**Background**
A pet brand sells toys for cats that live indoors. Owners are out much of the day, and a toy that lies still is soon ignored. The brand wants a self-driving plush mouse that a cat can start and chase without anyone present. It will be made under contract, 200,000 a year.

**Goals**
- Wakes at the tap of a paw, runs, squeaks, and goes to sleep after five minutes.
- Runs at 0.5 m/s or more on hard floors and flat carpet.
- Frees itself from walls and furniture legs.
- Runs for 1.5 hours on a charge.
- The owner can switch it on and off; a paw can't.
- The fur comes off without tools for cleaning.

**Constraints**
- Body at most 140 mm long without the tail, 75 mm wide, and 85 mm high to the tips of the ears.
- At most 90 g, so that it can't hurt a cat it runs into.
- Survives a hand leaning on its back with 100 N, and a paw that pins it with 15 N while it drives.
- No small part may come off when a cat bites and pulls with 30 N.
- Charges from a USB Type-C plug, whose body needs an opening of 12.35 x 6.5 mm. The opening must be closed in play.
- Hair and lint are always on the floor and mustn't stop the drive.
- The battery meets IEC 62133-2 and UN 38.3.
- Ex-works cost at most US$6, packaging excluded.

---

## What a cat and a hand ask of it

I size for 78 g (shell 29, drive 9, rear wheels 5, swivel 1, cell 6, electrics 9, cover 19); the aim is 70 g. With about two thirds of the weight on the driven wheels and a tyre friction of 0.8, the most they can push is 0.078 x 9.81 x 2/3 x 0.8 = 0.41 N.

Three loads matter:
- **Running.** A start at 0.3 g needs 0.078 x 2.9 = 0.23 N.
- **A pinning paw, 15 N.** The tyres then grip, so the motor stalls. Gears and motor must bear that.
- **A leaning hand, 100 N.** It acts on the back, 15 mm ahead of the rear axle. With a 53 mm wheelbase the front wheel takes 100 x 15/53 = 28 N. When that wheel has swung 4 mm to the side, it takes 26 N and one rear wheel up to (100 - 26)/2 + 26 x 4/30 = 40 N.

## One motor that can still turn away

| Question | Chosen | Alternative | Why it loses |
|---|---|---|---|
| Steering | One motor, passive front swivel | Two motors | A second motor, gear train and bridge add about 9 g to 78 g, against a limit of 90 g, and work against the US$6 |
| Reduction 12:1 | Two spur stages | One stage, 9:108 teeth | At module 0.4 the wheel is 43 mm across, larger than the tyre |
| Finding obstacles | Accelerometer | Motor current | The tyres slip before the motor stalls, so a wall never brings the stall current |
| Finding obstacles | Accelerometer | Optical sensor | It needs a window in the fur |

The front wheel trails its pivot by 4 mm. Ahead, it runs straight. In reverse it swings until a lug meets a stop at -35 or 145 degrees. At either stop the wheel stands 35 degrees off the centre line, so the mouse backs round an arc of about 80 mm radius, always to the same side. The price is that it can't steer while running ahead.

The accelerometer also feels the waking tap. Losing 0.6 m/s in 6 mm of soft nose gives 0.6²/(2 x 0.006) = 30 m/s², or 3 g. A start that doesn't bring its 0.3 g also counts as blocked.

## Gears that fit under a mouse

A brushed N20 motor lies crosswise ahead of the axle, so all gears are spur gears.

| | Needed | Available |
|---|---|---|
| Axle torque, running | 0.23 N x 12 mm = 2.8 mN m at a start | 0.28 x 12 x 0.8 = 2.7 running, 0.85 x 12 x 0.8 = 8.2 stalled |
| Axle torque at slip | 0.41 N x 12 mm = 4.9 mN m | 8.2 mN m |
| Speed | 0.5 m/s | 7,000/12 = 583 rpm on 24 mm tyres, 0.73 m/s; pulsed to hold 0.6 ahead and 0.4 in reverse |

The stages have 9:36 and 11:33 teeth. A 10:30 second stage has the same ratio, but puts the gear pin 8 mm from the axle. The 36-tooth wheel has a tip radius of 7.44 mm and would cut into the 2 mm axle. At 11:33 the distance is 8.8 mm and 0.36 mm stays free.

The tyres are 24 mm because the gear case reaches 8.15 mm below the axle. That leaves 3.85 mm to the floor; 20 mm tyres would leave 1.85 mm.

A split case keeps lint off the gears. Three pegs stand in slots that point at the gear pin, so unlike shrinkage of the halves doesn't pull the pin off line. Walls ahead of the wheels screen cell, motor and board from what the treads throw.

## Taking a hand's weight to the floor

If the dome pressed only on the base, the rear load would hang on the two screws that hold the gear case. Two posts of the dome therefore stand 0.1 mm above seats on the case, close to the axle's bearings, and touch when the shell gives.

The wheel's centre is 4.4 mm from the middle of the left bearing. The axle sees 40 x 4.4 = 176 N mm, and 176/0.785 mm³ = 224 MPa, which C45 steel bears. The shorter bearing, 2.3 mm long, sees about 40/(2 x 2.3) = 8.7 MPa.

In front, 28 N at 4 mm trail tilts the fork with 112 N mm. A 2 mm steel pivot in a 10 mm greased bearing takes it at 143 MPa. With the hand 40 mm ahead of the axle, where the dome's flat top ends, the wheel takes 100 x 40/53 = 75 N and the pivot sees 75 x 4/0.785 = 382 MPa. C10C can't be counted on to bear that, so the pivot needs a stronger steel.

## Fur, tail and things a cat pulls

The sewn cover closes under the base with an elastic hem, which stretches to let it off. The tail slides off a springy stalk that keeps it clear of the wheels. The ears' tongues and the nose's tie are caught in seams, and the eyes are stitched all round.

The port flap has an 8 x 1.3 mm strap. At 30 N it sees 30/10.4 = 2.9 MPa. Its eye sits round a post under the screwed-down board.

## Materials and processes at 200,000 a year

| Pieces | Material | Process and what it asks |
|---|---|---|
| Base, dome, gear case, gear lid, hubs | ABS | Injection moulding; drafted bosses and ribs, thin even walls |
| Pinion, axle gear, swivel fork, front wheel | Acetal | Injection moulding; each gear's teeth and bore in one mould half |
| Compound gear | PA6, to run against acetal | Injection moulding |
| Tyres | TPE | Injection moulding; the groove strips off the core |
| Tail stalk | TPU | Injection moulding |
| Button cap | Clear PC | Injection moulding |
| Port flap | Silicone | Pressed in a shut mould |
| Axle | C45 steel | Wire with rolled knurls |
| Pivot and wheel pins | C10C steel | Cold headed and knurled; the pivot pin's clip groove turned |
| Cover, ears, eyes, tail, hem | Fabric | Die-cut flat, sewn |
| Foam pad | Foam | Die-cut |
| Board | FR4 | Etched, placed in a panel |

Bought: motor and its capacitor, cell, speaker, tact switch, gear pin, E-clip, pompom, feather tuft, connectors, and nine screws of one size, 2 x 8 mm.

## Power and leads

Running draws about 0.14 A on average, so 1.5 hours need 210 mAh. I take a protected 250 mAh pouch cell, 32 x 5 x 20 mm, stood on edge. A foam pad holds it and lets it swell.

The USB socket faces the floor, where the hem leaves the belly open. The on/off button beside it is sunk 0.5 mm and needs 3.5 N.

Motor, cell and speaker each have a lead with a different plug, so none can be swapped. No lead crosses a moving joint or enters the cover.

## Building and opening it

1. Build the drive unit: pin, motor, axle and gears into the case, then lid, screw and wheels.
2. Push the swivel up through the base and clip it. Fit the flap from inside.
3. Screw in the drive unit, drop in the button cap, and screw down the board.
4. Add pad and cell. Lay the dome alongside, with speaker and stalk in it, and plug in the leads, the cell last.
5. Close the dome with four screws from below, then draw on the cover.

Service runs backwards: cover off, four screws, unplug the cell.

## Check against the brief

| Target | Verdict |
|---|---|
| Wake, squeak, sleep | Speaker drawn, accelerometer and other chips only specified; firmware to be written and tested |
| 0.5 m/s | Met ahead on hard floor by calculation: out of the 0.73 m/s that the drive can give, the firmware is to hold 0.6. Missed in reverse: the 0.4 set there falls a fifth short and must be raised to 0.5; the tight turn at 0.5 m/s and carpet to be tested |
| Frees itself | To be tested; it always turns to one side, so tight corners are the risk, and the firmware must vary the length of its reverse runs |
| 1.5 h | 250/140 = 1.8 h by estimate; to be tested |
| Switch | Open: a 15 N paw exceeds the 3.5 N, so when the mouse lies on its back only the 0.5 mm recess guards the button; it must sit deeper or the firmware ask for a long press; to be tested with cats |
| Fur off without tools | Provided by the hem; whether a cat can pull it off is to be tested |
| 140 x 75 x 85 mm | Met: about 126 x 65 x 73 mm, with nose and tail neck |
| 90 g | 78 g by estimate; to be weighed |
| 100 N hand | To be tested; the axle holds by calculation, the pivot doesn't surely hold with the hand far forward and needs a stronger steel; the dome and its slim posts are the weak spots, whose bending and buckling must be worked out first |
| 15 N paw | Stall gives 1.5 N at the second stage's teeth; motor heating to be tested |
| 30 N pull | To be tested: the flap's strap at 2.9 MPa, the seams, the glued feathers and the tyres, whose 0.4 mm beads must grow if they let go |
| USB-C opening | Size met, 13.4 x 9.4 mm; whether the flap stays shut in play is to be tested |
| Hair and lint | To be tested; the gears are enclosed, but the wheels have no closed arches, which base and dome must gain to keep hair off the axle |
| Battery standards | To be shown by the cell supplier's reports |
| US$6 | Not costed; one motor, spur gears and one screw size serve it |

The hem runs 2.5 mm above the floor, so deep carpet is out of reach.

design.py (build123d, millimetres) builds the pieces and their assembly, and ends with product, the parts list, where each made piece names the folder of its shop programs. Its other words: bodies: what moves as one, the first standing still; joins: how the copies of a body hold; joints: a tree, each at 0 in the pose drawn; holds_by: the pair that keeps a setting, or hand, or load; lifted: off the floor for this move; stops: copies that meet at the end of a range; couples: gears, screws, belts and cables; followers: pushed along until they touch; rolls: how it runs on the floor; cables: drawn only; order: each copy with the way it comes from, and how far; show: about six seconds of the product at work; along: threaded on before the wire is fixed; flexes: a piece that bends as the hinge; carries: the load of its use; yearly: how many are made in a year; spec: the ratings, loads, sizes and flows of such a product; drives: what moves each axis. Part 1 of 2:

FILE: design.py
"""Motorised plush mouse for cats: one motor on the rear axle, a passive front swivel, a sewn cover.

X points to the nose, Y to the left, Z up; the origin lies on the floor under the rear axle.
"""

import functools
import math
from bisect import bisect
from itertools import accumulate

from build123d import *


# ---------------------------------------------------------------- cover
PILE = 2  # plush with its pile lying flat
BELLY_Z = 3.5  # underside of the base, and lower edge of the plush
EAR_SEAM_X = 42  # the cross seam, which holds the ears, runs straight down the cheek
SEAM_ALLOWANCE = 5  # on the flat patterns; turned in and left undrawn
# x, half width, bottom, widest line, top, fullness below, fullness above; the fur is a smooth skin
PLUSH = [(-34, 1, 21, 22, 23, 2, 2),
         (-33, 5.5, 16, 21, 27, 2, 2),
         (-30, 11, 9, 19, 31, 2, 2),
         (-25, 17, 1, 16, 34, 2.3, 2.1),
         (-17, 26, -4, 13, 38.5, 2.8, 2.2),
         (-7, 31, -4, 12, 43, 3, 2.3),
         (5, 32.5, -4, 12, 46, 3, 2.4),
         (17, 32.5, -4, 12, 47.5, 3, 2.45),
         (30, 31, -4, 12, 47.5, 3, 2.55),
         (42, 28.5, -4, 12, 47, 3, 2.7),
         (52, 25, -4, 12, 46, 3, 2.65),
         (59, 22, -4, 12, 42, 3, 2.35),
         (67, 17.5, -4, 12, 32.5, 3, 2.15),
         (74, 12.5, -3, 11, 23, 2.8, 2.1),
         (78.5, 6.5, 1, 10, 16, 2.3, 2),
         (80, 1, 8, 9, 10, 2, 2)]
HEM_T = 1
HEM_OUTSIDE = (30.6, -26.6, 9, 78.9, 2.35, 2)  # half width, rear, widest place, front, fullness behind, fullness ahead
HEM_OPENING = (23.5, -19.5, 9, 69.5, 3.1, 1.9)
NOSE_D, NOSE_AT, NOSE_TILT = 14, (80, 0, 18.2), 65
NOSE_FLAT = 3.4  # from the centre to where the stitches pull it flat against the snout
NOSE_TIE_D = 1.5  # the pompom's own tie passes through the centre seam
EYE_D, EYE_T = 10, 0.8  # it lies down in the pile
EYE_AT, EYE_FACING = (60.3, -12.7, 35.6), (0.69, -0.49, 0.54)  # the right one
EAR_AT, EAR_SPLAY, EAR_LEAN, EAR_TURN = (EAR_SEAM_X, -21, 40), 11, 6, 10  # root of the right one; it leans outward and back, and faces outward
EAR_PLY, EAR_FLAT, EAR_CURL_R, EAR_CURL = 1.5, 1, 7.5, 110  # two plies lie flat in the seam, and from EAR_FLAT inward curl ahead
# across the ear laid flat, from its outer edge to its inner, and height above the root
EAR_RIM = [(-2.5, -3.5), (-3, 7), (-3, 18), (-2, 24), (0.5, 28.5), (3.5, 31), (7, 32), (10.5, 31), (13, 28.5), (14.5, 22), (13.5, 10), (12, 0)]
EAR_ROOT = [(8, 1), (4, 0.5), (0, -1.5)]
EAR_TONGUE = [(4, -7.5), (-0.5, -9)]  # the allowance that is caught in the seam
EAR_SLOT, EAR_SLOT_AT = (4.4, 7.6), (EAR_SEAM_X + 0.9, 18.8)  # its room in the dome
TAIL_AT, TAIL_RISE, TAIL_L, TAIL_PLY = (-31, 0, 26.8), 30, 101, 1.5
# along the tail's chord, sag from it (negative is below), diameter; the rows run on past both ends
TAIL = [(-5, 1.1, 12.9), (10, -2.1, 11.7), (25, -4.8, 11), (38, -6.2, 9.7), (53, -6.8, 8), (65, -6.2, 7.2), (78, -4, 6.4), (92, -0.2, 6.2), (106, 4.1, 6.2)]
TAIL_TIP_SAG, TAIL_TIP_BEND = 2.55, 17
TAIL_FRAME = Pos(TAIL_AT) * Rot(0, TAIL_RISE - 90, 0)
NECK_D, NECK_RISE, NECK_END_X = 9.2, 18, -39  # the body panels end in a neck, over which the tail is lapped and sewn
STALK_D, STALK_TIP_D, STALK_ROOT = 3.6, 2.6, (-9, 2)  # the springy core that holds the tail up
FOOT_W, FOOT_FLANGE, FOOT_TOP, FOOT_WEB = 8.4, 1.2, 27.4, 3.8  # its grooved foot fills a slot in the dome
FOOT_LEAN, FOOT_PLAY = 3, 0.1  # slot and web widen downward, so that the dome's mould shuts on leaning faces
QUILL_D, QUILL_L = 3.2, 10  # bound end of the teaser
FEATHER_W, FEATHER_T = 16, 0.5
VANE = [(0.06, 0), (0.7, 0.15), (1, 0.4), (0.85, 0.7), (0.45, 0.92), (0, 1)]  # shares of its half width and its length
# spread, turn about the bundle, twist about its own shaft, length
FEATHERS = [(0, 0, 0, 46), (48, 0, 0, 22), (39, 0, 0, 38), (18, 0, 0, 42), (22, 95, 70, 40), (22, 265, 110, 40), (26, 180, 25, 38)]

# ---------------------------------------------------------------- hard shell
WALL, DOME_WALL, RIB, TALL_RIB, DRAFT, FINE_DRAFT = 1.3, 1.4, 1.1, 1.35, 1, 0.6
FLOOR_Z, RIM_Z = BELLY_Z + WALL, 12
RIM = (30.5, -27.2, 9, 76.5, 2.2, 1.9)  # where base and dome meet
# z, half width, rear, widest place, front, fullness behind, fullness ahead
BASE = [(BELLY_Z, 27, -23, 9, 73.5, 2.5, 1.9),
        (4.3, 28, -24, 9, 74.5, 2.45, 1.9),
        (6, 29.2, -25.3, 9, 75.5, 2.35, 1.9),
        (9, 30.1, -26.6, 9, 76.2, 2.25, 1.9),
        (RIM_Z, *RIM)]
DOME = [(RIM_Z, *RIM),
        (14, 30.4, -27.1, 9, 76.3, 2.2, 1.9),
        (18, 30, -26.8, 9, 74.7, 2.15, 1.95),
        (23, 29.2, -26, 10, 71, 2.1, 2.1),
        (28, 27.8, -24.3, 12, 67.4, 2.1, 2.3),
        (33, 25.6, -20.5, 15, 63.9, 2.1, 2.5),
        (38, 21.9, -13.2, 18, 60.2, 2.2, 2.6),
        (41.8, 17.1, -4.3, 20, 55.6, 2.2, 2.6),
        (44, 12.1, 4.9, 22, 48.6, 2.2, 2.6),
        (45, 7.5, 12.5, 25, 40.5, 2.2, 2.6)]
DOME_TOP = DOME[-1][0]
LIP_H, LIP_T, LIP_L, LIP_PLAY, SIDE_LIP_X = 1.5, 1.2, 12, 0.25, 2  # locating lip
SCREW_D, SCREW_L, SCREW_HEAD = 2, 8, (3.8, 1.66)  # pan-head tapping screw
PILOT_D, PILOT_DEPTH, PILOT_FLOOR, CLEAR_D, BOSS_D = 1.6, 8, 1, 2.2, 4.4
TOWER_D, WELL_D = 7, 4.9  # sunk screw seats
TOWERS = [(x, side * y, top) for x, y, top in ((-17.8, 10.8, 20), (52.5, 15.3, 25)) for side in (-1, 1)]

# ---------------------------------------------------------------- drive
WHEEL_D, WHEEL_W, TRACK = 24, 5, 30  # rear wheels, large enough to keep the gear case above the belly
AXLE_Z, AXLE_D, AXLE_L, AXLE_POINT = WHEEL_D / 2, 2, 35, 0.3
AXLE_RUN_D, AXLE_PRESS_D, END_PLAY = 2.1, 1.97, 0.5  # knurls 2.07 across pass the bearings and bite the pressed bores; drawn smooth
HUB_D, HUB_L, HUB_BOSS_D, HUB_RIM, HUB_WEB, HUB_RIBS = 20, 5.3, 4.4, 1.1, 1.2, 5
HUB_FLOOR_Z, HUB_CAP = (AXLE_L - TRACK) / 2, 1.2  # the axle's end stops on the floor of the blind bore, which sets the end play
BEAD_H, BEAD_W, TYRE_STRETCH = 0.4, 1.8, 0.04  # tyres are moulded 4 % under their hubs, and drawn without the swell that this gives
TREADS, TREAD_D, TYRE_SHOULDER = 36, 0.7, 0.8
WHEEL_SLOT, WHEEL_RIM, CASE_WINDOW_L = (23.4, 6.6), (1.3, 2), 8.4  # openings in the belly
GUARD_X, GUARD_Y, GUARD_TOP = WHEEL_D / 2 + 0.8, (11.6, 20), WHEEL_D + 0.8  # walls that keep what the treads throw off cell, motor and board
ROOT_R = 0.4  # blend where a web meets a rim or a boss
BASE_CORNER_R, CASE_CORNER_R = WALL / 2, 0.5  # inside corners have half the wall
# Contact ratios are 1.4 in both stages, and 1.1 with every play taken up
MODULE, SHIFT, BACKLASH = 0.4, 0.4, 0.08  # pinions are shifted out; wheels are shifted in, and give the backlash
PINION_TEETH, FIRST_WHEEL_TEETH, SECOND_PINION_TEETH, AXLE_GEAR_TEETH = 9, 36, 11, 33  # 4 x 3 = 12 : 1
PIN_ANGLE, MOTOR_ANGLE = 35, -20  # lines of centres, from the axle to the pin and on to the motor
PIN_AT = Vector(MODULE * (SECOND_PINION_TEETH + AXLE_GEAR_TEETH) / 2, 0).rotate(Axis.Z, PIN_ANGLE)
MOTOR_AT = PIN_AT + Vector(MODULE * (PINION_TEETH + FIRST_WHEEL_TEETH) / 2, 0).rotate(Axis.Z, MOTOR_ANGLE)
MOTOR_D, MOTOR_FLATS, MOTOR_L, SHAFT_D, SHAFT_L = 12, 10, 15, 1, 4.2  # N20 frame
MOTOR_END_ROOM = 0.35  # the can is 15 +-0.2 long, and never holds the lid open
BUSH_D, BUSH_H, TAB_Y, TAB_L = 4, 0.6, 4, 2.2
TAB_Z = 0.4 - MOTOR_L - TAB_L  # where the wires and the capacitor are soldered
PIN_D, GEAR_PIN_L, GEAR_PIN_Z = 1.5, 10, -4.4  # ISO 2338 dowel, pressed home in the case and steadied by the lid
PIN_RUN_D, PIN_SEAT_D, PIN_PRESS_D, PIN_POINT = 1.6, 1.53, 1.48, 0.15
# The gear case's frame: origin on the axle in the joint of the halves, X ahead, Y up, Z to the mouse's right.
CASE_Y = -5
CASE = Plane.XZ.offset(-CASE_Y).shift_origin((0, CASE_Y, AXLE_Z))
CASE_WALL, CASE_PLATE, LID_DEPTH, CASE_DEPTH = 1, 1.2, 6, 7  # split gear case
AXLE_ROOM_R, WHEEL_ROOM_R, MOTOR_PLAY = 7.2, 8, 0.35
WHEEL_ROOMS = [(Vector(0, (AXLE_RUN_D - AXLE_D) / 2), AXLE_ROOM_R), (PIN_AT, WHEEL_ROOM_R)]  # under weight the axle rides at the top of its bearings
# where crush ribs centre the motor: the point on its can, and the way that it faces there
CRUSH_RIBS, CRUSH_D, CRUSH = [((MOTOR_FLATS / 2, 0), 0), *[(Vector(MOTOR_D / 2, 0).rotate(Axis.Z, angle), angle) for angle in (85, -65, -133)]], 1, 0.04
CASE_HALF_SPAN = (TRACK - HUB_L - END_PLAY) / 2  # from the centre line to the end of each bearing
SLEEVE_D, BEARING_L, PIN_BOSS_D = 4.8, 3, 3.5
PEGS, PEG_D, PEG_PLAY, PEG_L, PEG_BOSS_D = [(-2.3, 9.1), (16.1, 10.3), (21.9, -3.5)], 1.4, 0.08, 3, 3.8
PEG_SLOT_L = 1.8  # the lid's slots point at the gear pin, so that the halves may shrink unlike and still centre on it
LUGS_X, LUG_Y, LUG_T, LUG_W, LUG_END = (-11.3, 26.6), 0.8, 2.2, 5.6, 2.4
CASE_SCREW, EAR_BOSS_D, LID_EAR_T = PIN_AT + Vector(0, 11.5), 5, 2.5  # draws the halves together above the gears
# x, y and height of the two seats at which posts of the dome take a paw's load straight to the axle's bearings
BEARING_SEATS, POST_D, POST_PLAY = [(0, 9.8, AXLE_Z + 2.25), (PEGS[0][0], -8, AXLE_Z + PEGS[0][1] + PEG_BOSS_D / 2 - 0.05)], 3.2, 0.1
PINION_Z, PINION_W, PINION_BORE = 1, 3, 0.98  # the shaft's knurl is 1.1 across; drawn smooth
FIRST_WHEEL_Z, FIRST_WHEEL_W, SECOND_PINION_W, GEAR_FLOAT = 1.6, 2, 4, 0.2
AXLE_GEAR_Z, AXLE_GEAR_W, AXLE_GEAR_L, AXLE_GEAR_HUB_D, AXLE_GEAR_RECESS_D = 0.9, 3, 6.1, 4.2, 9.4

# ---------------------------------------------------------------- front swivel
WHEELBASE, TRAIL, STEER = 53, 4, 35
SWING = (-STEER, 180 - STEER)  # in reverse the fork falls to either stop, and at both the wheel steers the same way
SWIVEL_X = WHEELBASE + TRAIL
ROLLER_D, ROLLER_W, ROLLER_BORE, ROLLER_PIN_L = 10, 3, 1.7, 8  # front wheel
ROLLER_HUB_D, ROLLER_BOSS_D, ROLLER_TYRE_W = 6.6, 4, 2.6
GATE_FLAT_X = ROLLER_HUB_D / 2 + 0.1  # a flat on the bead sinks the gate's vestige, under the tyre and away from the fork
POCKET_D, POCKET_Z, POCKET_WALL = 20, 12.1, 1.2
DISC_D, DISC_Z, DISC_T = 14.8, 10.5, 1.3
DISC_PLAY = 0.7  # the disc's rim stays clear of the stop arc's rounded root as the fork tilts in its bearing
STOP_LUG_W, STOP_LUG_R = 2.4, 9.4
FORK_HUB_D, THRUST_D, THRUST_Z = 4.4, 3.2, 14  # the fork's hub reaches up into a recess, and bears there on a narrow land
# A steel pivot in a long, greased bearing: the fork swings up to a friction of 0.5, five times that of the grease
PIVOT_D, PIVOT_PLAY, PIVOT_PRESS_D, PIVOT_TOP, PIVOT_BOSS_D = 2, 0.1, 1.97, 24, 4.8
PIVOT_HEAD, PIVOT_TIP, PIVOT_FLOAT = (3.2, 0.7), 1.2, 0.4  # the E-clip stands clear of the bearing, and never clamps the fork
CLIP_GROOVE_D, CLIP_D, CLIP_T, CLIP_PLAY = 1.5, 4, 0.4, 0.05  # DIN 6799 E-clip
CLIP_Z = PIVOT_TOP + PIVOT_FLOAT
CHEEK_GAP, CHEEK_T, CHEEK_R = 3.4, 1.6, 2.3

# ---------------------------------------------------------------- electrics
BOARD_Z, BOARD_T = 14.1, 1  # the side with the chips faces the floor
BOARD = [(24.5, 12.4), (46.5, 12.4), (46.5, -20), (44, -22.8), (27, -26.3), (14.6, -26.3), (14.6, -12), (24.5, -12),
         (24.5, -8.4), (28.9, -8.4), (29.5, -7.8), (29.5, -2.2), (28.9, -1.6), (24.5, -1.6)]  # notched for the gear case's front lug
PORT_AT, FLAP, FLAP_T, FLAP_GRIP = (38.5, -12), (13, 9), WALL, 0.3  # charging port in the belly
# The flap goes in from inside. Its strap, of 10 mm2, ends in an eye round a post, on which the board is then screwed down
TETHER_W, TETHER_STEP, TETHER_L, TETHER_EYE, TETHER_SEAT_D = 8, 6.8, 11, (9.4, 4.72, 2.2), 4.8
KERB_H, NAIL_NOTCH = 3, (4.4, 0.9)
BOARD_SCREWS = [(17.4, -23.4), (PORT_AT[0], PORT_AT[1] + TETHER_L)]
BUTTON_AT, BUTTON_D, BUTTON_SUNK = (22.8, -16.6), 8, 0.5  # sunk in the belly, out of a paw's reach
BUTTON_GAP, SWITCH_TRAVEL = 0.5, 0.3  # the gap keeps the switch open whatever the mouldings' sizes
BUTTON_TRAVEL = BUTTON_GAP + SWITCH_TRAVEL
BUTTON_FLANGE_D, BUTTON_FLANGE_T, COLLAR_Z = 10, 1.1, 7.3
SWITCH_W, SWITCH_BODY_H, SWITCH_H, PLUNGER_D, PLUNGER_L = 6, 3.5, 5, 3.5, 3
USB_SHELL, USB_MOUTH, USB_DEPTH, USB_TONGUE = (8.94, 3.16), (8.34, 2.56), 6.2, (6.69, 0.7, 4.45)  # USB Type-C receptacle
USB_H = BOARD_Z - BELLY_Z - FLAP_T
CELL, CELL_AT, CELL_PLAY = (32, 5, 20), (30.5, 17.2), 0.35  # 502030 pouch with its protection board, on edge
# A soft pad presses the pouch on a flat wall with about 3 N, and leaves it room to swell by 0.5
PAD, PAD_X, PAD_Z, PAD_SQUEEZE = (26, 2, 16), 28.7, 14, 0.5
CELL_RIBS_X, CELL_KEEPER_X = (23, 34), (19, 37)
SPEAKER_D, SPEAKER_H, SPEAKER_X, SPEAKER_SEAT_Z, SPEAKER_RING_H = 15, 3.6, 26, 42, 2.5  # under the back
SPEAKER_TABS = (3, 5.6, 0.9 - SPEAKER_H)  # pitch, offset and height of its solder tabs
SOUND_HOLE_D, SOUND_HOLE_R, SOUND_HOLES = 1.6, 3.6, 6
# Wire-to-board connectors: pitch, depth and height of the socket, height with the plug in. No two leads have the same plug
PICOBLADE = (1.25, 3.2, 4.2, 5.2)  # Molex PicoBlade, of two poles for the motor and three for the cell
JST_ZH = (1.5, 3.5, 4.5, 5.6)  # JST ZH, of two poles for the speaker
SOCKET_END, PLUG_GRIP = 1.5, 0.04  # from the outer pins to the socket's ends
MOTOR_SOCKET, SPEAKER_SOCKET, CELL_SOCKET = (36.2, 10.2), (28.1, 9.3), (42.6, 10.2)
WIRE_D = 0.8  # 28 AWG

ALONG_X = Plane(origin=(0, 0, 0), x_dir=(0, 1, 0), z_dir=(1, 0, 0))
UPWARD = Plane(origin=(0, 0, 0), x_dir=(0, -1, 0), z_dir=(0, 0, 1))
STANDING = (Align.CENTER, Align.CENTER, Align.MIN)
HANGING = (Align.CENTER, Align.CENTER, Align.MAX)


# ---------------------------------------------------------------- sculpted bodies

def outline_points(s, half, low, mid, high, n_low, n_high):
    """24 points round an egg-shaped section at station s: 2 x half wide at mid, reaching from low to high.
    n is how full each side is (2: an ellipse)."""
    points = []
    for end, power, way in ((high, n_high, 1), (low, n_low, -1)):
        turns = [k * math.pi / 200 for k in range(201)]
        fine = [Vector(way * half * math.copysign(abs(math.cos(t)) ** (2 / power), math.cos(t)), (end - mid) * abs(math.sin(t)) ** (2 / power)) for t in turns]
        run = [0, *accumulate((b - a).length for a, b in zip(fine, fine[1:]))]
        spots = [(bisect(run, d := run[-1] * k / 12) - 1, d) for k in range(12)]
        points += [fine[i] + (fine[i + 1] - fine[i]) * ((d - run[i]) / (run[i + 1] - run[i])) for i, d in spots]
    return [p + Vector(0, mid, s) for p in points]


def egg(*row):
    return Wire([Edge.make_spline(outline_points(*row), periodic=True, parameters=list(range(25)))])


def even(rows, count):
    """Rows at even steps, on curves that pass through the given ones and never overshoot them."""
    steps = [math.hypot(b[0] - a[0], max(abs(b[i] - a[i]) for i in (1, 2, 4))) for a, b in zip(rows, rows[1:])]
    rates = [[(v - u) / h for u, v in zip(a, b)] for a, b, h in zip(rows, rows[1:], steps)]
    slopes = [rates[0], *([2 * p * q / (p + q) if p * q > 0 else 0 for p, q in zip(a, b)] for a, b in zip(rates, rates[1:])), rates[-1]]
    out = []
    for i in range(count):
        s, k = i * sum(steps) / (count - 1), 0
        while k < len(steps) - 1 and s > steps[k]:
            s, k = s - steps[k], k + 1
        t, h = s / steps[k], steps[k]
        out.append([(1 + 2 * t) * (1 - t) ** 2 * a + t * (1 - t) ** 2 * h * p + t * t * (3 - 2 * t) * b + t * t * (t - 1) * h * q
                    for a, b, p, q in zip(rows[k], rows[k + 1], slopes[k], slopes[k + 1])])
    return out


def inset(rows, wall, first=-math.inf, last=math.inf):
    """The rows of the room that lies one wall inside a body, between the stations first and last."""
    fine, out = even(rows, 600), []
    stations = [s for s in (first, last) if math.isfinite(s)] + [r[0] for r in fine if first + 0.01 < r[0] < last - 0.01]
    for s in sorted(stations):
        row = min(fine, key=lambda r: abs(r[0] - s))
        near = [(r, math.sqrt(wall ** 2 - (r[0] - s) ** 2)) for r in fine if abs(r[0] - s) < wall]
        half, low, high = min(r[1] - d for r, d in near), max(r[2] + d for r, d in near), min(r[4] - d for r, d in near)
        if half > wall / 8 and high - low > wall / 4:
            out.append((s, half, low, low + (high - low) * min(max((row[3] - low) / (high - low), 0.2), 0.8), high, *row[5:]))
    return out


def body(rows, at, count=30):
    return Solid.make_loft([at * egg(*row) for row in even(rows, count)])


def plan(row, z=0, less=0):
    """A level egg-shaped face at height z, smaller all round by less."""
    half, rear, widest, front, *fullness = row
    return Face(UPWARD * egg(z, half - less, rear + less, widest, front - less, *fullness))


# ---------------------------------------------------------------- moulded features

def boss(x, y, z0, z1, d, mode=Mode.ADD):
    """A drafted boss or cored hole, d across at z0 and narrowing toward z1."""
    with Locations(Plane((x, y, z0), x_dir=(1, 0, 0), z_dir=(0, 0, z1 - z0))):
        Cone(d / 2, d / 2 - abs(z1 - z0) * math.tan(math.radians(DRAFT)), abs(z1 - z0), align=STANDING, mode=mode)


def rib(a, b, z0, z1, thick=RIB, mode=Mode.ADD):
    """A drafted rib from a to b in plan, with its root at z0."""
    a, b = Vector(*a, z0), Vector(*b, z0)
    with BuildSketch(Plane((a + b) / 2, x_dir=b - a, z_dir=(0, 0, z1 - z0))) as root:
        Rectangle((b - a).length, thick)
    extrude(root.sketch, abs(z1 - z0), taper=FINE_DRAFT, mode=mode)


def bore(x, y, z0, z1, d, lead_in=0.2):
    """A straight hole from z0 to z1, with a lead-in at z0."""
    with Locations(Plane((x, y, z0), x_dir=(1, 0, 0), z_dir=(0, 0, z1 - z0))):
        Cylinder(d / 2, abs(z1 - z0), align=STANDING, mode=Mode.SUBTRACT)
        Cone(d / 2 + lead_in, d / 2, lead_in, align=STANDING, mode=Mode.SUBTRACT)


def blend(x, y, z, d, way=1, radius=ROOT_R):
    """The round at the root of a boss that is d across there; way is 1 if it stands on a face and -1 if it hangs from it."""
    with BuildPart(mode=Mode.PRIVATE) as ring:
        with BuildSketch(Plane.XZ):
            r = d / 2 - 0.03
            Polygon((r - 0.3, -0.2 * way), (r + radius, -0.2 * way), (r + radius, 0), (r, radius * way), (r - 0.3, radius * way), align=None)
            with Locations((r + radius, radius * way)):
                Circle(radius, mode=Mode.SUBTRACT)
        revolve()
    add(Pos(x, y, z) * ring.part)


def corners(shape, inside=True):
    """The edges at which two faces meet in a sharp inside corner, or else in an outside one."""
    normals = {}
    for face in shape.faces():
        for edge in face.edges():
            normals.setdefault(edge, []).append(face.normal_at(edge @ 0.5))
    return ShapeList(edge for edge, (a, *b) in normals.items()
                     if b and a.get_angle(b[0]) > 30 and shape.solid().is_inside(edge @ 0.5 + (a - b[0]) * 0.02) == inside)


def widened(d, height):
    """The root of a drafted boss whose tip is d across."""
    return d + 2 * abs(height) * math.tan(math.radians(DRAFT))


def pilot(x, y, z0, z1):
    """The drafted hole in which a screw cuts its thread, with a lead-in at z0."""
    slope = math.tan(math.radians(FINE_DRAFT))
    mouth = PILOT_D / 2 + SCREW_D * slope
    with Locations(Plane((x, y, z0), x_dir=(1, 0, 0), z_dir=(0, 0, z1 - z0))):
        Cone(mouth, mouth - abs(z1 - z0) * slope, abs(z1 - z0), align=STANDING, mode=Mode.SUBTRACT)
        Cone(mouth + 0.3, mouth - 0.1, 0.4, align=STANDING, mode=Mode.SUBTRACT)


def gear_face(teeth, shift):
    """Involute spur teeth, 20 degrees, the first one on +X."""
    pressure, pitch_r = math.radians(20), MODULE * teeth / 2
    base_r, tip_r, root_r = pitch_r * math.cos(pressure), pitch_r + MODULE * (1 + shift), pitch_r - MODULE * (1.25 - shift)
    involute = lambda angle: math.tan(angle) - angle
    thickness = MODULE * (math.pi / 2 + 2 * shift * math.tan(pressure)) - (BACKLASH if shift < 0 else 0)
    half_angle = lambda r: math.degrees(thickness / (2 * pitch_r) + involute(pressure) - involute(math.acos(min(base_r / r, 1))))
    foot_r = root_r + 0.3 * MODULE  # below it the gap is one round
    radii = [foot_r + (tip_r - foot_r) * k / 5 for k in range(6)]
    polar = lambda r, angle: Vector(r, 0).rotate(Axis.Z, angle)
    edges = []
    for tooth in range(teeth):
        at, step = 360 * tooth / teeth, 360 / teeth
        rising, falling = ([polar(r, at + side * half_angle(r)) for r in radii] for side in (-1, 1))
        edges += [Edge.make_spline(rising), Edge.make_three_point_arc(rising[-1], polar(tip_r, at), falling[-1]), Edge.make_spline(falling[::-1]),
                  Edge.make_three_point_arc(falling[0], polar(root_r, at + step / 2), polar(foot_r, at + step - half_angle(foot_r)))]
    return Face(Wire(edges))


# ---------------------------------------------------------------- cover

def neck(d):
    return Solid.make_cylinder(d / 2, 20, Plane(Pos(TAIL_AT) * Rot(0, NECK_RISE - 90, 0) * Pos(0, 0, -4) * Rot(0, 0, 90)))


@functools.cache
def plush_last():
    """The room inside the plush."""
    return body(inset(PLUSH, PILE), ALONG_X) + neck(NECK_D - 2 * PILE)


@functools.cache
def plush():
    """The right half of the cover."""
    with BuildPart() as cover:
        add(body(PLUSH, ALONG_X))
        add(neck(NECK_D))
        add(plush_last(), mode=Mode.SUBTRACT)
        with Locations((NECK_END_X, 0, BELLY_Z)):
            Box(150, 50, 50, align=(Align.MIN, Align.MAX, Align.MIN), mode=Mode.INTERSECT)
    return cover.part


def other_hand(piece):
    with BuildPart() as left:
        add(piece)
        mirror(about=Plane.XZ, mode=Mode.REPLACE)
    return left.part


def make_right_body_panel():
    with BuildPart() as panel:
        add(plush())
        split(bisect_by=Plane.YZ.offset(EAR_SEAM_X), keep=Keep.BOTTOM)
    return panel.part


def make_left_body_panel():
    return other_hand(make_right_body_panel())


def make_right_face_panel():
    with BuildPart() as panel:
        add(plush())
        split(bisect_by=Plane.YZ.offset(EAR_SEAM_X), keep=Keep.TOP)
    return panel.part


def make_left_face_panel():
    return other_hand(make_right_face_panel())


def make_hem():
    """Elastic ring that closes the cover under the rim of the base."""
    with BuildPart() as hem:
        with BuildSketch():
            add(plan(HEM_OUTSIDE))
            add(plan(HEM_OPENING), mode=Mode.SUBTRACT)
        extrude(amount=HEM_T, dir=(0, 0, 1))
    return hem.part


def eye_place(side):
    """Z points out of the fur; side is -1 on the right and 1 on the left."""
    at, facing = (Vector(x, -side * y, z) for x, y, z in (EYE_AT, EYE_FACING))
    return Plane(at, x_dir=Vector(0, 1, 0).cross(facing), z_dir=facing).location


def ear_place(side):
    x, y, z = EAR_AT
    return Pos(x, -side * y, z) * Rot(-side * EAR_SPLAY, -EAR_LEAN, side * EAR_TURN)


def ear_outline(tongue):
    """The runs of a ply's outline, each a list of points across and up."""
    rim = Edge.make_spline(EAR_RIM)
    root = [Vector(p) for p in (EAR_RIM[-1], *EAR_ROOT[:2], *(EAR_TONGUE if tongue else EAR_ROOT[2:]), EAR_RIM[0])]
    return [[rim @ (k / 80) for k in range(81)], *[[a + (b - a) * (k / 8) for k in range(9)] for a, b in zip(root, root[1:])]]


def curled(across, up, r):
    """Where a point of the flat ear comes to lie, r from the axis about which it curls."""
    angle = max(across - EAR_FLAT, 0) / EAR_CURL_R
    return Vector(EAR_PLY / 2 + EAR_CURL_R - r * math.cos(angle), min(across, EAR_FLAT) + r * math.sin(angle), up)


def ear_ply(r, tongue):
    """A ply of the right ear, cut flat and curled to r on its hollow side."""
    outer, inner = -EAR_CURL_R, EAR_FLAT + EAR_CURL_R * math.radians(EAR_CURL)
    with BuildPart() as strip:
        with BuildSketch():
            with BuildLine():
                for radius in (r, r + EAR_PLY):
                    Line(curled(outer, 0, radius), curled(EAR_FLAT, 0, radius))
                    ThreePointArc([curled(across, 0, radius) for across in (EAR_FLAT, (EAR_FLAT + inner) / 2, inner)])
                for end in (outer, inner):
                    Line(curled(end, 0, r), curled(end, 0, r + EAR_PLY))
            make_face()
        extrude(amount=40, both=True)
    rules = [Wire([Edge.make_spline([curled(p.X, p.Y, radius) for p in run], parameters=list(range(len(run)))) for run in ear_outline(tongue)])
             for radius in (r - 0.5, r + EAR_PLY + 0.5)]
    parts = strip.part.split(Shell.make_loft(rules, ruled=True), keep=Keep.ALL)
    return min(parts, key=lambda part: part.bounding_box().size.Z)


def make_right_ear():
    return ear_ply(EAR_CURL_R, tongue=True)


def make_left_ear():
    return other_hand(make_right_ear())


def make_right_ear_lining():
    return ear_ply(EAR_CURL_R - EAR_PLY, tongue=False)


def make_left_ear_lining():
    return other_hand(make_right_ear_lining())


def make_eye():
    with BuildPart() as eye:
        Cylinder(EYE_D / 2, EYE_T, align=STANDING)
    return eye.part


def make_nose():
    with BuildPart() as nose:
        Sphere(NOSE_D / 2)
        split(bisect_by=Plane.XY.offset(-NOSE_FLAT))
        Cylinder(NOSE_TIE_D / 2, NOSE_FLAT + PILE - 0.3, align=HANGING)
    return nose.part


def tail_loft(rows, frame=Location()):
    with BuildPart() as tail:
        for along, sag, d in rows:
            with BuildSketch(Plane(frame * Pos(sag, 0, along) * Rot(0, 0, 90))):
                Circle(d / 2)
        loft()
    return tail.part


def tail_last():
    """The room inside the tail."""
    return tail_loft([(along, sag, d - 2 * TAIL_PLY) for along, sag, d in TAIL])


def make_right_tail_panel():
    with BuildPart() as tail:
        add(tail_loft(TAIL))
        add(tail_last(), mode=Mode.SUBTRACT)
        Box(TAIL_L, TAIL_L, TAIL_L, align=(Align.CENTER, Align.MAX, Align.MIN), mode=Mode.INTERSECT)
    return tail.part


def make_left_tail_panel():
    return other_hand(make_right_tail_panel())


def rear_wall_band(outside, inside, low):
    """A band of the section through the dome's rear wall, measured inward from its outer face, from a height to the top of the stalk's foot."""
    rows = even(DOME, 300)
    rear = lambda z: min(rows, key=lambda row: abs(row[0] - z))[2]
    with BuildSketch() as band:
        with BuildLine():
            arcs = [ThreePointArc([(rear(z) + inward, z) for z in (low, (low + FOOT_TOP) / 2, FOOT_TOP)]) for inward in (outside, inside)]
            for end in (0, 1):
                Line(arcs[0] @ end, arcs[1] @ end)
        make_face()
    return band.sketch


def foot_slot(top_width):
    """The wedge through the dome's rear wall in which the web of the stalk's foot lies."""
    height = FOOT_TOP - RIM_Z
    with BuildPart() as wedge:
        with BuildSketch(Plane.XY.offset(RIM_Z)):
            with Locations((RIM[1] - 2, 0)):
                Rectangle(9, top_width + 2 * height * math.tan(math.radians(FOOT_LEAN)), align=(Align.MIN, Align.CENTER))
        extrude(amount=height, taper=FOOT_LEAN)
    return wedge.part


def make_tail_stalk():
    """Built lying on its side, Y up. The tail slides off it with the cover."""
    frame, end = Plane.XZ.location.inverse() * TAIL_FRAME, TAIL_L - QUILL_L - 1
    groove = DOME_WALL + 0.3
    with BuildPart() as web:
        for outside, inside, low in ((0, DOME_WALL + 0.2, RIM_Z), (DOME_WALL, groove + FOOT_FLANGE, RIM_Z + LIP_H + 0.1)):
            extrude(rear_wall_band(outside, inside, low), FOOT_W / 2, both=True)
        add(Plane.XZ.location.inverse() * foot_slot(FOOT_WEB), mode=Mode.INTERSECT)
    with BuildPart() as stalk:
        add(tail_loft([(along, sag, STALK_D + (STALK_TIP_D - STALK_D) * along / end) for along, sag, *_ in (STALK_ROOT, *TAIL[1:])], frame))
        split(bisect_by=Plane(frame * Pos(0, 0, end)), keep=Keep.BOTTOM)
        extrude(rear_wall_band(groove, groove + 10, RIM_Z), FOOT_W, both=True, mode=Mode.SUBTRACT)
        add(web.part)
        for outside, inside, low in ((-FOOT_FLANGE, 0, RIM_Z), (groove, groove + FOOT_FLANGE, RIM_Z + LIP_H + 0.1)):
            extrude(rear_wall_band(outside, inside, low), FOOT_W / 2, both=True)
    return stalk.part


def make_teaser():
    """A bought tuft of feathers, bound at the quills."""
    with BuildPart() as teaser:
        with Locations((0, 0, -QUILL_L)):
            Cylinder(QUILL_D / 2, QUILL_L + 4, align=STANDING)
        for spread, turn, twist, length in FEATHERS:
            with BuildSketch(Plane(Pos(0, 0, 2) * Rot(0, 0, turn) * Rot(0, spread, twist) * Rot(90, 0, 0))):
                with BuildLine():
                    for side in (-1, 1):
                        Spline([(side * w * FEATHER_W / 2, h * length) for w, h in VANE])
                    Line((-VANE[0][0] * FEATHER_W / 2, 0), (VANE[0][0] * FEATHER_W / 2, 0))
                make_face()
            extrude(amount=FEATHER_T / 2, both=True)
    return teaser.part


# ---------------------------------------------------------------- hard shell

@functools.cache
def base_room(wall):
    return body(inset(BASE, wall, first=BELLY_Z + wall, last=RIM_Z), UPWARD, 12)


@functools.cache
def dome_room(wall):
    return body(inset(DOME, wall, first=RIM_Z, last=DOME_TOP - wall), UPWARD)


def flap_face(more):
    """Outline of the port flap and of its strap as far as the step, grown by more."""
    with BuildSketch() as face:
        RectangleRounded(FLAP[0] + 2 * more, FLAP[1] + 2 * more, 2 + more)
        Rectangle(TETHER_W + 2 * more, TETHER_STEP + min(more, 0.2), align=(Align.CENTER, Align.MIN))
    return face.sketch


CELL_SIDES = (CELL_AT[1] - CELL[1] / 2, CELL_AT[1] + CELL[1] / 2)
PAD_Y = CELL_SIDES[1] - PAD_SQUEEZE
RECESS_D = FORK_HUB_D + 0.8


def base_walls():
    """What stands on the floor as a wall, with its roots and upright corners rounded. The side wall cuts it off."""
    root, low, side = FLOOR_Z - 0.4, RIM_Z - 0.5, RIM[0] + 2
    guard_x, cell_end_x = GUARD_X + TALL_RIB / 2, CELL_AT[0] + CELL[0] / 2 + CELL_PLAY + RIB / 2
    cell_wall_y, pad_wall_y = CELL_SIDES[0] - TALL_RIB / 2, PAD_Y + PAD[1] + TALL_RIB / 2 - 0.1
    with BuildPart() as beyond:
        with Locations((0, 0, RIM_Z - 0.2)):
            Box(4 * RIM[3], 4 * side, RIM_Z, align=HANGING)
        add(base_room(WALL / 2), mode=Mode.SUBTRACT)
    with BuildPart() as walls:
        with Locations((0, 0, FLOOR_Z)):
            Box(2 * RIM[3], 3 * side, FLOOR_Z - root, align=HANGING)
        # the pouch lies on a flat wall of its own size, and the pad's wall faces it
        rib((guard_x, cell_wall_y), (cell_end_x + RIB / 2, cell_wall_y), root, FLOOR_Z + CELL[2] - 0.3, TALL_RIB)
        rib((guard_x, pad_wall_y), (PAD_X + PAD[0] / 2 + 0.3, pad_wall_y), root, PAD_Z + PAD[2] / 2 + 0.3, TALL_RIB)
        # front end of the cell's pocket, and ribs that tie the pad's wall to the side
        for x, y in [(cell_end_x, cell_wall_y), *[(x, pad_wall_y) for x in CELL_RIBS_X]]:
            rib((x, y), (x, side), root, low)
        # wheel wells with their guards, which run on low to the sides; the left one closes the cell's pocket
        for way, end in ((1, pad_wall_y + TALL_RIB / 2), (-1, GUARD_Y[1])):
            rib((guard_x, way * GUARD_Y[0]), (guard_x, way * end), root, GUARD_TOP, TALL_RIB)
            rib((guard_x, way * GUARD_Y[0]), (guard_x, way * side), root, low, TALL_RIB)
        with BuildSketch(Plane.XY.offset(root)) as rims:
            with Locations((guard_x, 0)):
                Rectangle(guard_x + WHEEL_SLOT[0] / 2 + WHEEL_RIM[0], TRACK + WHEEL_SLOT[1] + 2 * WHEEL_RIM[0], align=(Align.MAX, Align.CENTER))
            fillet(rims.vertices().group_by(Axis.X)[0], 1)
            Rectangle(2 * WHEEL_D, TRACK - WHEEL_W, mode=Mode.SUBTRACT)
        extrude(amount=WHEEL_RIM[1])
        # kerb round the port flap
        extrude(Pos(*PORT_AT, root) * flap_face(0.2 + RIB), KERB_H)
        fillet(corners(walls.part).filter_by(lambda edge: edge.bounding_box().min.Z < low - 1), BASE_CORNER_R)
        add(beyond.part, mode=Mode.SUBTRACT)
    return walls.part


def swivel_room():
    """The round pocket under the base, less the stepped arc that stops the fork."""
    with BuildPart() as room:
        boss(SWIVEL_X, 0, BELLY_Z, POCKET_Z, POCKET_D)
        with BuildSketch(Plane((SWIVEL_X, 0, DISC_Z))):
            Circle(POCKET_D / 2 + 0.3)
            Circle(DISC_D / 2 + DISC_PLAY, mode=Mode.SUBTRACT)
            Polygon((0, 0), *[Vector(POCKET_D, 0).rotate(Axis.Z, SWING[0] + 60 * k) for k in range(4)], align=None, mode=Mode.SUBTRACT)
            for angle in SWING:
                Rectangle(POCKET_D, STOP_LUG_W + 0.04, rotation=angle, align=(Align.MIN, Align.CENTER), mode=Mode.SUBTRACT)
        extrude(amount=POCKET_Z - DISC_Z, mode=Mode.SUBTRACT)
        fillet(corners(room.part, inside=False).filter_by(GeomType.CIRCLE).filter_by_position(Axis.Z, FLOOR_Z, POCKET_Z + 1), BASE_CORNER_R)
    return room.part


def make_base():
    root = FLOOR_Z - 0.4
    with BuildPart() as lips:  # four lengths of lip locate the dome
        rib((RIM[1], 0), (RIM[3], 0), root, RIM_Z + LIP_H, LIP_L)
        rib((SIDE_LIP_X, -RIM[0]), (SIDE_LIP_X, RIM[0]), root, RIM_Z + LIP_H, LIP_L)
        inside = DOME_WALL + LIP_PLAY + LIP_T
        loft([plan(RIM, root, inside + 0.2), plan(RIM, RIM_Z + LIP_H, inside)], mode=Mode.SUBTRACT)
    with BuildPart() as lips_proud:
        loft([plan(RIM, RIM_Z, DOME_WALL + LIP_PLAY), plan(RIM, RIM_Z + LIP_H, DOME_WALL + LIP_PLAY + 0.25)])
        add(lips.part, mode=Mode.INTERSECT)
    with BuildPart() as room:
        add(base_room(WALL))
        add(lips.part, mode=Mode.SUBTRACT)
    with BuildPart() as base:
        add(body(BASE, UPWARD, 12))
        add(room.part, mode=Mode.SUBTRACT)
        add(lips_proud.part)
        add(base_walls())
        # slots for the wheels, and the window that locates the gear case
        with BuildSketch(Plane.XY.offset(BELLY_Z)):
            with GridLocations(0, TRACK, 1, 2):
                RectangleRounded(*WHEEL_SLOT, 2)
            with Locations((0, CASE_Y + CASE_DEPTH + 0.1)):
                RectangleRounded(CASE_WINDOW_L, TRACK / 2 + CASE_Y + CASE_DEPTH, 0.5, align=(Align.CENTER, Align.MAX))
        extrude(amount=4, mode=Mode.SUBTRACT)
        # screw towers for the dome, and posts for the gear case and the board
        for x, y, top in TOWERS:
            boss(x, y, root, top, TOWER_D)
            blend(x, y, FLOOR_Z, TOWER_D, radius=BASE_CORNER_R)
            boss(x, y, BELLY_Z, top - WALL, WELL_D, Mode.SUBTRACT)
            bore(x, y, top, top - WALL, CLEAR_D)
        with Locations((*BOARD_SCREWS[1], FLOOR_Z)):  # straight seat for the eye of the flap's strap
            Cylinder(TETHER_SEAT_D / 2, TETHER_EYE[2], align=STANDING)
        for x, y, top in [(x, CASE_Y, AXLE_Z + LUG_Y) for x in LUGS_X] + [(x, y, BOARD_Z) for x, y in BOARD_SCREWS]:
            boss(x, y, root, top, widened(BOSS_D, top - root))
            blend(x, y, FLOOR_Z, widened(BOSS_D, top - FLOOR_Z))
            pilot(x, y, top, max(top - PILOT_DEPTH, BELLY_Z + PILOT_FLOOR))
        # swivel pocket, with the pivot's bearing
        boss(SWIVEL_X, 0, root, POCKET_Z + POCKET_WALL, POCKET_D + 2 * POCKET_WALL)
        fillet(base.edges(Select.LAST).sort_by(Axis.Z)[-1], BASE_CORNER_R + POCKET_WALL)
        blend(SWIVEL_X, 0, FLOOR_Z, POCKET_D + 2 * POCKET_WALL, radius=BASE_CORNER_R)
        boss(SWIVEL_X, 0, POCKET_Z + POCKET_WALL, THRUST_Z + WALL, RECESS_D + 2 * WALL)
        blend(SWIVEL_X, 0, POCKET_Z + POCKET_WALL, RECESS_D + 2 * WALL)
        boss(SWIVEL_X, 0, THRUST_Z + WALL, PIVOT_TOP, PIVOT_BOSS_D)
        blend(SWIVEL_X, 0, THRUST_Z + WALL, PIVOT_BOSS_D)
        add(swivel_room(), mode=Mode.SUBTRACT)
        boss(SWIVEL_X, 0, POCKET_Z, THRUST_Z, RECESS_D, Mode.SUBTRACT)
        bore(SWIVEL_X, 0, THRUST_Z, PIVOT_TOP, PIVOT_D + PIVOT_PLAY)
        # button collar, with a dished mouth for the fingertip
        boss(*BUTTON_AT, root, COLLAR_Z, BUTTON_FLANGE_D + 0.6)
        blend(*BUTTON_AT, FLOOR_Z, BUTTON_FLANGE_D + 0.6, radius=BASE_CORNER_R)
        boss(*BUTTON_AT, COLLAR_Z, BELLY_Z, BUTTON_D + 0.5, Mode.SUBTRACT)
        with Locations((*BUTTON_AT, BELLY_Z)):
            Cone(BUTTON_D / 2 + 0.9, BUTTON_D / 2 + 0.1, 0.8, align=STANDING, mode=Mode.SUBTRACT)
        # window for the port flap, with a flat way for its strap and a notch for a fingernail; it takes a USB Type-C plug's 12.35 x 6.5 body
        extrude(Pos(*PORT_AT, BELLY_Z) * flap_face(0.2), WALL + KERB_H, mode=Mode.SUBTRACT)
        with Locations((PORT_AT[0], PORT_AT[1] + TETHER_STEP, FLOOR_Z)):
            Box(TETHER_W + 0.4, 2 * (BASE_CORNER_R + 0.4), KERB_H, align=STANDING, mode=Mode.SUBTRACT)
        with Locations((PORT_AT[0], PORT_AT[1] - FLAP[1] / 2, BELLY_Z)):
            Cone(NAIL_NOTCH[0] / 2, 1, NAIL_NOTCH[1], align=STANDING, mode=Mode.SUBTRACT)
    return base.part


def make_dome():
    with BuildPart() as room:
        add(dome_room(DOME_WALL))
        # screw bosses, each tied to the wall
        for x, y, top in TOWERS:
            outward = Vector(-1, math.copysign(0.7, y)) if x < 0 else Vector(0.45, math.copysign(1, y))
            boss(x, y, DOME_TOP, top, widened(BOSS_D, DOME_TOP - top), Mode.SUBTRACT)
            rib((x, y), (x + 9 * outward.X, y + 9 * outward.Y), DOME_TOP, top + 0.5, RIB + 0.4, Mode.SUBTRACT)
        # a rib along the cell's top edge keeps it in its pocket, without touching it
        rib(*[(x, CELL_AT[1]) for x in CELL_KEEPER_X], DOME_TOP, FLOOR_Z + CELL[2] + CELL_PLAY + 0.2, TALL_RIB, Mode.SUBTRACT)
        for x, y, seat in BEARING_SEATS:
            boss(x, y, DOME_TOP, seat + POST_PLAY, widened(POST_D, DOME_TOP - seat), Mode.SUBTRACT)
        # speaker ring with its seat
        boss(SPEAKER_X, 0, DOME_TOP, SPEAKER_SEAT_Z - SPEAKER_RING_H, SPEAKER_D + 2.8, Mode.SUBTRACT)
    with BuildPart() as dome:
        add(body(DOME, UPWARD))
        add(room.part, mode=Mode.SUBTRACT)
        bore(SPEAKER_X, 0, SPEAKER_SEAT_Z - SPEAKER_RING_H, SPEAKER_SEAT_Z, SPEAKER_D + 0.25, 0.3)
        boss(SPEAKER_X, 0, SPEAKER_SEAT_Z, DOME_TOP - DOME_WALL - 0.2, SPEAKER_D - 1.6, Mode.SUBTRACT)
        with Locations((SPEAKER_X, 0, SPEAKER_SEAT_Z)):
            Cylinder(SOUND_HOLE_D / 2, 4, align=STANDING, mode=Mode.SUBTRACT)
            with PolarLocations(SOUND_HOLE_R, SOUND_HOLES):
                Cylinder(SOUND_HOLE_D / 2, 4, align=STANDING, mode=Mode.SUBTRACT)
        for x, y, top in TOWERS:
            pilot(x, y, top, top + PILOT_DEPTH)
        # slots for the stalk's foot and for the ears' allowances
        add(foot_slot(FOOT_WEB + FOOT_PLAY), mode=Mode.SUBTRACT)
        with BuildSketch(Plane.XY.offset(DOME_TOP)):
            with Locations((EAR_SLOT_AT[0], 0)), GridLocations(0, 2 * EAR_SLOT_AT[1], 1, 2):
                RectangleRounded(*EAR_SLOT, 1.5)
        extrude(amount=-DOME_TOP / 2, taper=FINE_DRAFT, mode=Mode.SUBTRACT)
    return dome.part


def make_screw():
    with BuildPart() as screw:
        with BuildSketch(Plane.XZ):
            head_r, head_h = SCREW_HEAD[0] / 2, SCREW_HEAD[1]
            Polygon((0, -SCREW_L), (0.2, -SCREW_L), (SCREW_D / 2, 1.6 - SCREW_L), (SCREW_D / 2, 0), (head_r, 0), (head_r, 0.96), (1.3, head_h), (0, head_h), align=None)
        revolve()
        with BuildSketch(Plane.XY.offset(head_h)):
            Rectangle(2, 0.5)
            Rectangle(0.5, 2)
        extrude(amount=-0.9, mode=Mode.SUBTRACT)
    return screw.part


# ---------------------------------------------------------------- drive

def motor_face(more=0):
    with BuildSketch() as face:
        Circle(MOTOR_D / 2 + more)
        Rectangle(MOTOR_FLATS + 2 * more, 2 * MOTOR_D, mode=Mode.INTERSECT)
    return face.sketch


def case_block(depth, pod_depth, more, mode=Mode.ADD):
    """The rooms of the two wheels and the motor, grown by more, from the joint of the halves to a depth."""
    for at, r in WHEEL_ROOMS:
        boss(at.X, at.Y, 0, depth, 2 * (r + more), mode)
    extrude(Plane(MOTOR_AT, x_dir=(1, 0, 0), z_dir=(0, 0, depth)) * motor_face(MOTOR_PLAY + more), abs(pod_depth), taper=DRAFT, mode=mode)

def lid_block(depth, more, pegs=()):
    """The same rooms in the lid, with the bosses of the pegs given, and every corner rounded."""
    among = lambda others: lambda vertex: any(vertex.distance_to(other) < 0.001 for other in others)
    with BuildPart() as block:
        with BuildSketch() as outline:
            pod = add(Pos(MOTOR_AT) * motor_face(MOTOR_PLAY + more))
            for at, r in WHEEL_ROOMS:
                with Locations(at):
                    Circle(r + more)
            for peg in pegs:
                with Locations(peg):
                    Circle(PEG_BOSS_D / 2)
            sharp = among(outline.vertices())
            fillet(outline.vertices().filter_by(among(pod.vertices())), CASE_CORNER_R + more + 0.3)
            fillet(outline.vertices().filter_by(sharp), CASE_CORNER_R)
        extrude(amount=depth, taper=DRAFT)
        fillet(block.edges().group_by(Axis.Z)[-1], CASE_CORNER_R + more)
    return block.part


def case_half(block, ear_depth):
    """What both halves have on their block: the webbed ear for their screw, and the two split lugs with rounded roots."""
    with BuildPart() as half:
        add(block)
        boss(CASE_SCREW.X, CASE_SCREW.Y, 0, ear_depth, EAR_BOSS_D)
        rib((PIN_AT.X, PIN_AT.Y), (CASE_SCREW.X, CASE_SCREW.Y), 0, ear_depth, EAR_BOSS_D - 0.4)
        rib((LUGS_X[0] - LUG_END, LUG_Y + LUG_T / 2), (LUGS_X[1] + LUG_END, LUG_Y + LUG_T / 2), 0, math.copysign(LUG_W / 2, ear_depth), LUG_T)
        fillet(corners(half.part).filter_by(lambda edge: edge.bounding_box().min.Z > -LUG_W), CASE_CORNER_R)
        with Locations(*[(x, LUG_Y, 0) for x in LUGS_X]):
            Cylinder(CLEAR_D / 2, 4 * LUG_T, rotation=(90, 0, 0), mode=Mode.SUBTRACT)
    return half.part


def make_gear_case():
    """The left half: it carries the motor, the gear pin and the long axle bearing."""
    plate, end = CASE_PLATE - CASE_DEPTH, CASE_Y - CASE_HALF_SPAN
    with BuildPart() as block:
        case_block(-CASE_DEPTH, -MOTOR_L - CASE_PLATE, CASE_WALL)
        for x, y in PEGS:
            boss(x, y, 0, -CASE_DEPTH, PEG_BOSS_D)
        rib((0, 0), PEGS[0], 0, -CASE_DEPTH, PEG_BOSS_D - 0.5)
    with BuildPart() as case:
        add(case_half(block.part, -CASE_DEPTH))
        case_block(plate, -MOTOR_L, 0, Mode.SUBTRACT)
        boss(0, 0, plate, end, SLEEVE_D)
        blend(0, 0, -CASE_DEPTH, SLEEVE_D, -1)
        boss(0, 0, plate, end + BEARING_L, AXLE_RUN_D + 0.5, Mode.SUBTRACT)
        bore(0, 0, end, end + BEARING_L, AXLE_RUN_D)
        pin_seat = FIRST_WHEEL_Z - SECOND_PINION_W - GEAR_FLOAT
        boss(PIN_AT.X, PIN_AT.Y, plate, pin_seat, PIN_BOSS_D)
        blend(PIN_AT.X, PIN_AT.Y, plate, PIN_BOSS_D)
        bore(PIN_AT.X, PIN_AT.Y, pin_seat, GEAR_PIN_Z, PIN_PRESS_D)
        pilot(CASE_SCREW.X, CASE_SCREW.Y, 0, LID_EAR_T - SCREW_L - 0.6)
        for at, facing in CRUSH_RIBS:
            with Locations(MOTOR_AT + Vector(at) + Vector(CRUSH_D / 2 - CRUSH, 0, -CRUSH_D).rotate(Axis.Z, facing)):
                Cylinder(CRUSH_D / 2, MOTOR_L - CRUSH_D / 2, align=HANGING)
                Cone(CRUSH_D / 2, 0.2, CRUSH_D - 0.1, align=STANDING)
        # window for the motor's terminals
        with BuildSketch(Plane.XY.offset(-MOTOR_L)):
            with Locations(MOTOR_AT):
                SlotOverall(2 * TAB_Y + 2.4, BUSH_D + 0.6, rotation=90)
        extrude(amount=-CASE_PLATE, mode=Mode.SUBTRACT)
        for x, y in PEGS:
            boss(x, y, -CASE_DEPTH, -1.5, PEG_D, Mode.SUBTRACT)
            with Locations((x, y)):
                Cylinder(PEG_D / 2, PEG_L, align=STANDING)
        chamfer(case.edges().group_by(Axis.Z)[-1], 0.3)
    return case.part


def make_gear_lid():
    """The right half: its slots sit on the pegs, and it steadies the gear pin and keeps the motor in by three ribs."""
    plate, end = LID_DEPTH - CASE_PLATE, CASE_Y + CASE_HALF_SPAN
    with BuildPart() as lid:
        add(case_half(lid_block(LID_DEPTH, CASE_WALL, PEGS), LID_EAR_T))
        add(lid_block(plate, 0), mode=Mode.SUBTRACT)
        for angle, reach in ((0, MOTOR_FLATS / 2), (70, MOTOR_D / 2), (-90, MOTOR_D / 2)):
            inner, outer = (MOTOR_AT + Vector(r, 0).rotate(Axis.Z, angle) for r in (3.4, reach + MOTOR_PLAY + 0.4))
            rib((inner.X, inner.Y), (outer.X, outer.Y), plate, MOTOR_END_ROOM)
        fillet(corners(lid.part).filter_by(lambda edge: edge.bounding_box().max.Z > LUG_W / 2 + 1), ROOT_R)
        boss(0, 0, plate, end, SLEEVE_D)
        blend(0, 0, LID_DEPTH, SLEEVE_D)
        bore(0, 0, plate, end, AXLE_RUN_D)
        pin_seat = FIRST_WHEEL_Z + FIRST_WHEEL_W + GEAR_FLOAT
        boss(PIN_AT.X, PIN_AT.Y, plate, pin_seat, PIN_BOSS_D)
        blend(PIN_AT.X, PIN_AT.Y, plate, PIN_BOSS_D, -1)
        boss(PIN_AT.X, PIN_AT.Y, LID_DEPTH, LID_DEPTH + 0.9, PIN_BOSS_D)
        blend(PIN_AT.X, PIN_AT.Y, LID_DEPTH, PIN_BOSS_D)
        bore(PIN_AT.X, PIN_AT.Y, pin_seat, GEAR_PIN_Z + GEAR_PIN_L + 0.4, PIN_SEAT_D)
        for peg in PEGS:
            with BuildSketch(Plane(peg, x_dir=Vector(peg) - PIN_AT, z_dir=(0, 0, 1))) as slot:
                SlotOverall(PEG_SLOT_L, PEG_D + PEG_PLAY)
            extrude(slot.sketch, LID_DEPTH, mode=Mode.SUBTRACT)
            chamfer(lid.edges(Select.LAST).group_by(Axis.Z)[0], 0.3)
        bore(CASE_SCREW.X, CASE_SCREW.Y, 0, LID_EAR_T, CLEAR_D)
    return lid.part


def make_motor():
    with BuildPart() as can:
        extrude(motor_face(), -MOTOR_L)
        with Locations((0, 0, -MOTOR_L / 2)):
            Cylinder(BUSH_D / 2, MOTOR_L + 2 * BUSH_H)
        with Locations((0, 0, -MOTOR_L)), GridLocations(0, 2 * TAB_Y, 1, 2):
            Box(1.4, 0.3, TAB_L, align=HANGING)
        with Locations((0, 0, -MOTOR_L)):
            Cylinder(SHAFT_D / 2 + 0.02, MOTOR_L + BUSH_H, align=STANDING, mode=Mode.SUBTRACT)
    return can.part


def make_motor_rotor():
    with BuildPart() as rotor:
        with Locations((0, 0, SHAFT_L)):
            Cylinder(SHAFT_D / 2, SHAFT_L + MOTOR_L - 0.1, align=HANGING)
        chamfer(rotor.edges().group_by(Axis.Z)[-1], 0.15)
    return rotor.part


def make_motor_capacitor():
    with BuildPart() as capacitor:
        Cylinder(1.1, 3.8, rotation=(90, 0, 0))
        fillet(capacitor.edges().filter_by(GeomType.CIRCLE), 0.6)
        Cylinder(0.25, 2 * TAB_Y - 0.3, rotation=(90, 0, 0))
    return capacitor.part


def make_pinion():
    with BuildPart() as pinion:
        extrude(gear_face(PINION_TEETH, SHIFT), PINION_W)
        bore(0, 0, 0, PINION_W, PINION_BORE, 0.15)
    return pinion.part


def make_compound_gear():
    with BuildPart() as gear:
        extrude(gear_face(FIRST_WHEEL_TEETH, -SHIFT), FIRST_WHEEL_W)
        extrude(gear_face(SECOND_PINION_TEETH, SHIFT), -SECOND_PINION_W)
        bore(0, 0, -SECOND_PINION_W, FIRST_WHEEL_W, PIN_RUN_D, 0.15)
    return gear.part


def make_axle_gear():
    with BuildPart() as gear:
        extrude(gear_face(AXLE_GEAR_TEETH, -SHIFT), -AXLE_GEAR_W)
        boss(0, 0, -AXLE_GEAR_W, -AXLE_GEAR_W / 2, AXLE_GEAR_RECESS_D, Mode.SUBTRACT)
        boss(0, 0, -AXLE_GEAR_W / 2, -AXLE_GEAR_L, AXLE_GEAR_HUB_D)
        fillet([edge for edge in gear.edges() if edge.is_closed and math.isclose(edge.center().Z, -AXLE_GEAR_W / 2)], ROOT_R)
        bore(0, 0, -AXLE_GEAR_L, 0, AXLE_PRESS_D)
    return gear.part


def steel_pin(d, length, lead_in):
    with BuildPart() as pin:
        Cylinder(d / 2, length, align=STANDING)
        chamfer(pin.edges().filter_by(GeomType.CIRCLE), lead_in)
    return pin.part


def make_axle():
    """Knurled under the gear and under both hubs."""
    return steel_pin(AXLE_D, AXLE_L, AXLE_POINT)


def make_gear_pin():
    return steel_pin(PIN_D, GEAR_PIN_L, PIN_POINT)


def bead_profile(r):
    return [(r, -BEAD_W / 2), (r + BEAD_H, BEAD_H - BEAD_W / 2), (r + BEAD_H, BEAD_W / 2 - BEAD_H), (r, BEAD_W / 2)]


def beaded_rim(d, width):
    r, half, lead_in = d / 2, width / 2, 0.2
    with BuildPart() as rim:
        with BuildSketch(Plane.XZ):
            Polygon((0, -half), (r - lead_in, -half), (r, lead_in - half), *bead_profile(r), (r, half - lead_in), (r - lead_in, half), (0, half), align=None)
        revolve()
    return rim.part


def grooved_ring(d, hub_d, width):
    r, half = hub_d * (1 - TYRE_STRETCH) / 2, width / 2
    with BuildPart() as ring:
        with BuildSketch(Plane.XZ) as section:
            Polygon((r, -half), (d / 2, -half), (d / 2, half), (r, half), *bead_profile(r)[::-1], align=None)
            fillet(section.vertices().group_by(Axis.X)[-1], TYRE_SHOULDER)
        revolve()
    return ring.part


def make_hub():
    """Z points outward."""
    inside = HUB_D / 2 - HUB_RIM
    with BuildPart() as hub:
        add(beaded_rim(HUB_D, WHEEL_W))
        for way, end in ((-1, -HUB_L / 2), (1, HUB_FLOOR_Z + HUB_CAP)):
            boss(0, 0, way * WHEEL_W / 2, way * HUB_WEB / 2, 2 * inside, Mode.SUBTRACT)
            boss(0, 0, 0, end, HUB_BOSS_D)
        fillet([edge for edge in hub.edges() if edge.is_closed and math.isclose(abs(edge.center().Z), HUB_WEB / 2)], ROOT_R)
        with PolarLocations((inside + HUB_BOSS_D / 2) / 2, HUB_RIBS):
            Box(inside - HUB_BOSS_D / 2 + 0.6, 1, WHEEL_W - 1)
        bore(0, 0, -HUB_L / 2, HUB_FLOOR_Z, AXLE_PRESS_D)
    return hub.part


def make_tyre():
    with BuildPart() as tyre:
        add(grooved_ring(WHEEL_D, HUB_D, WHEEL_W))
        with PolarLocations(WHEEL_D / 2 + 0.1, TREADS):
            Cylinder(TREAD_D / 2, WHEEL_W + 1, mode=Mode.SUBTRACT)
    return tyre.part
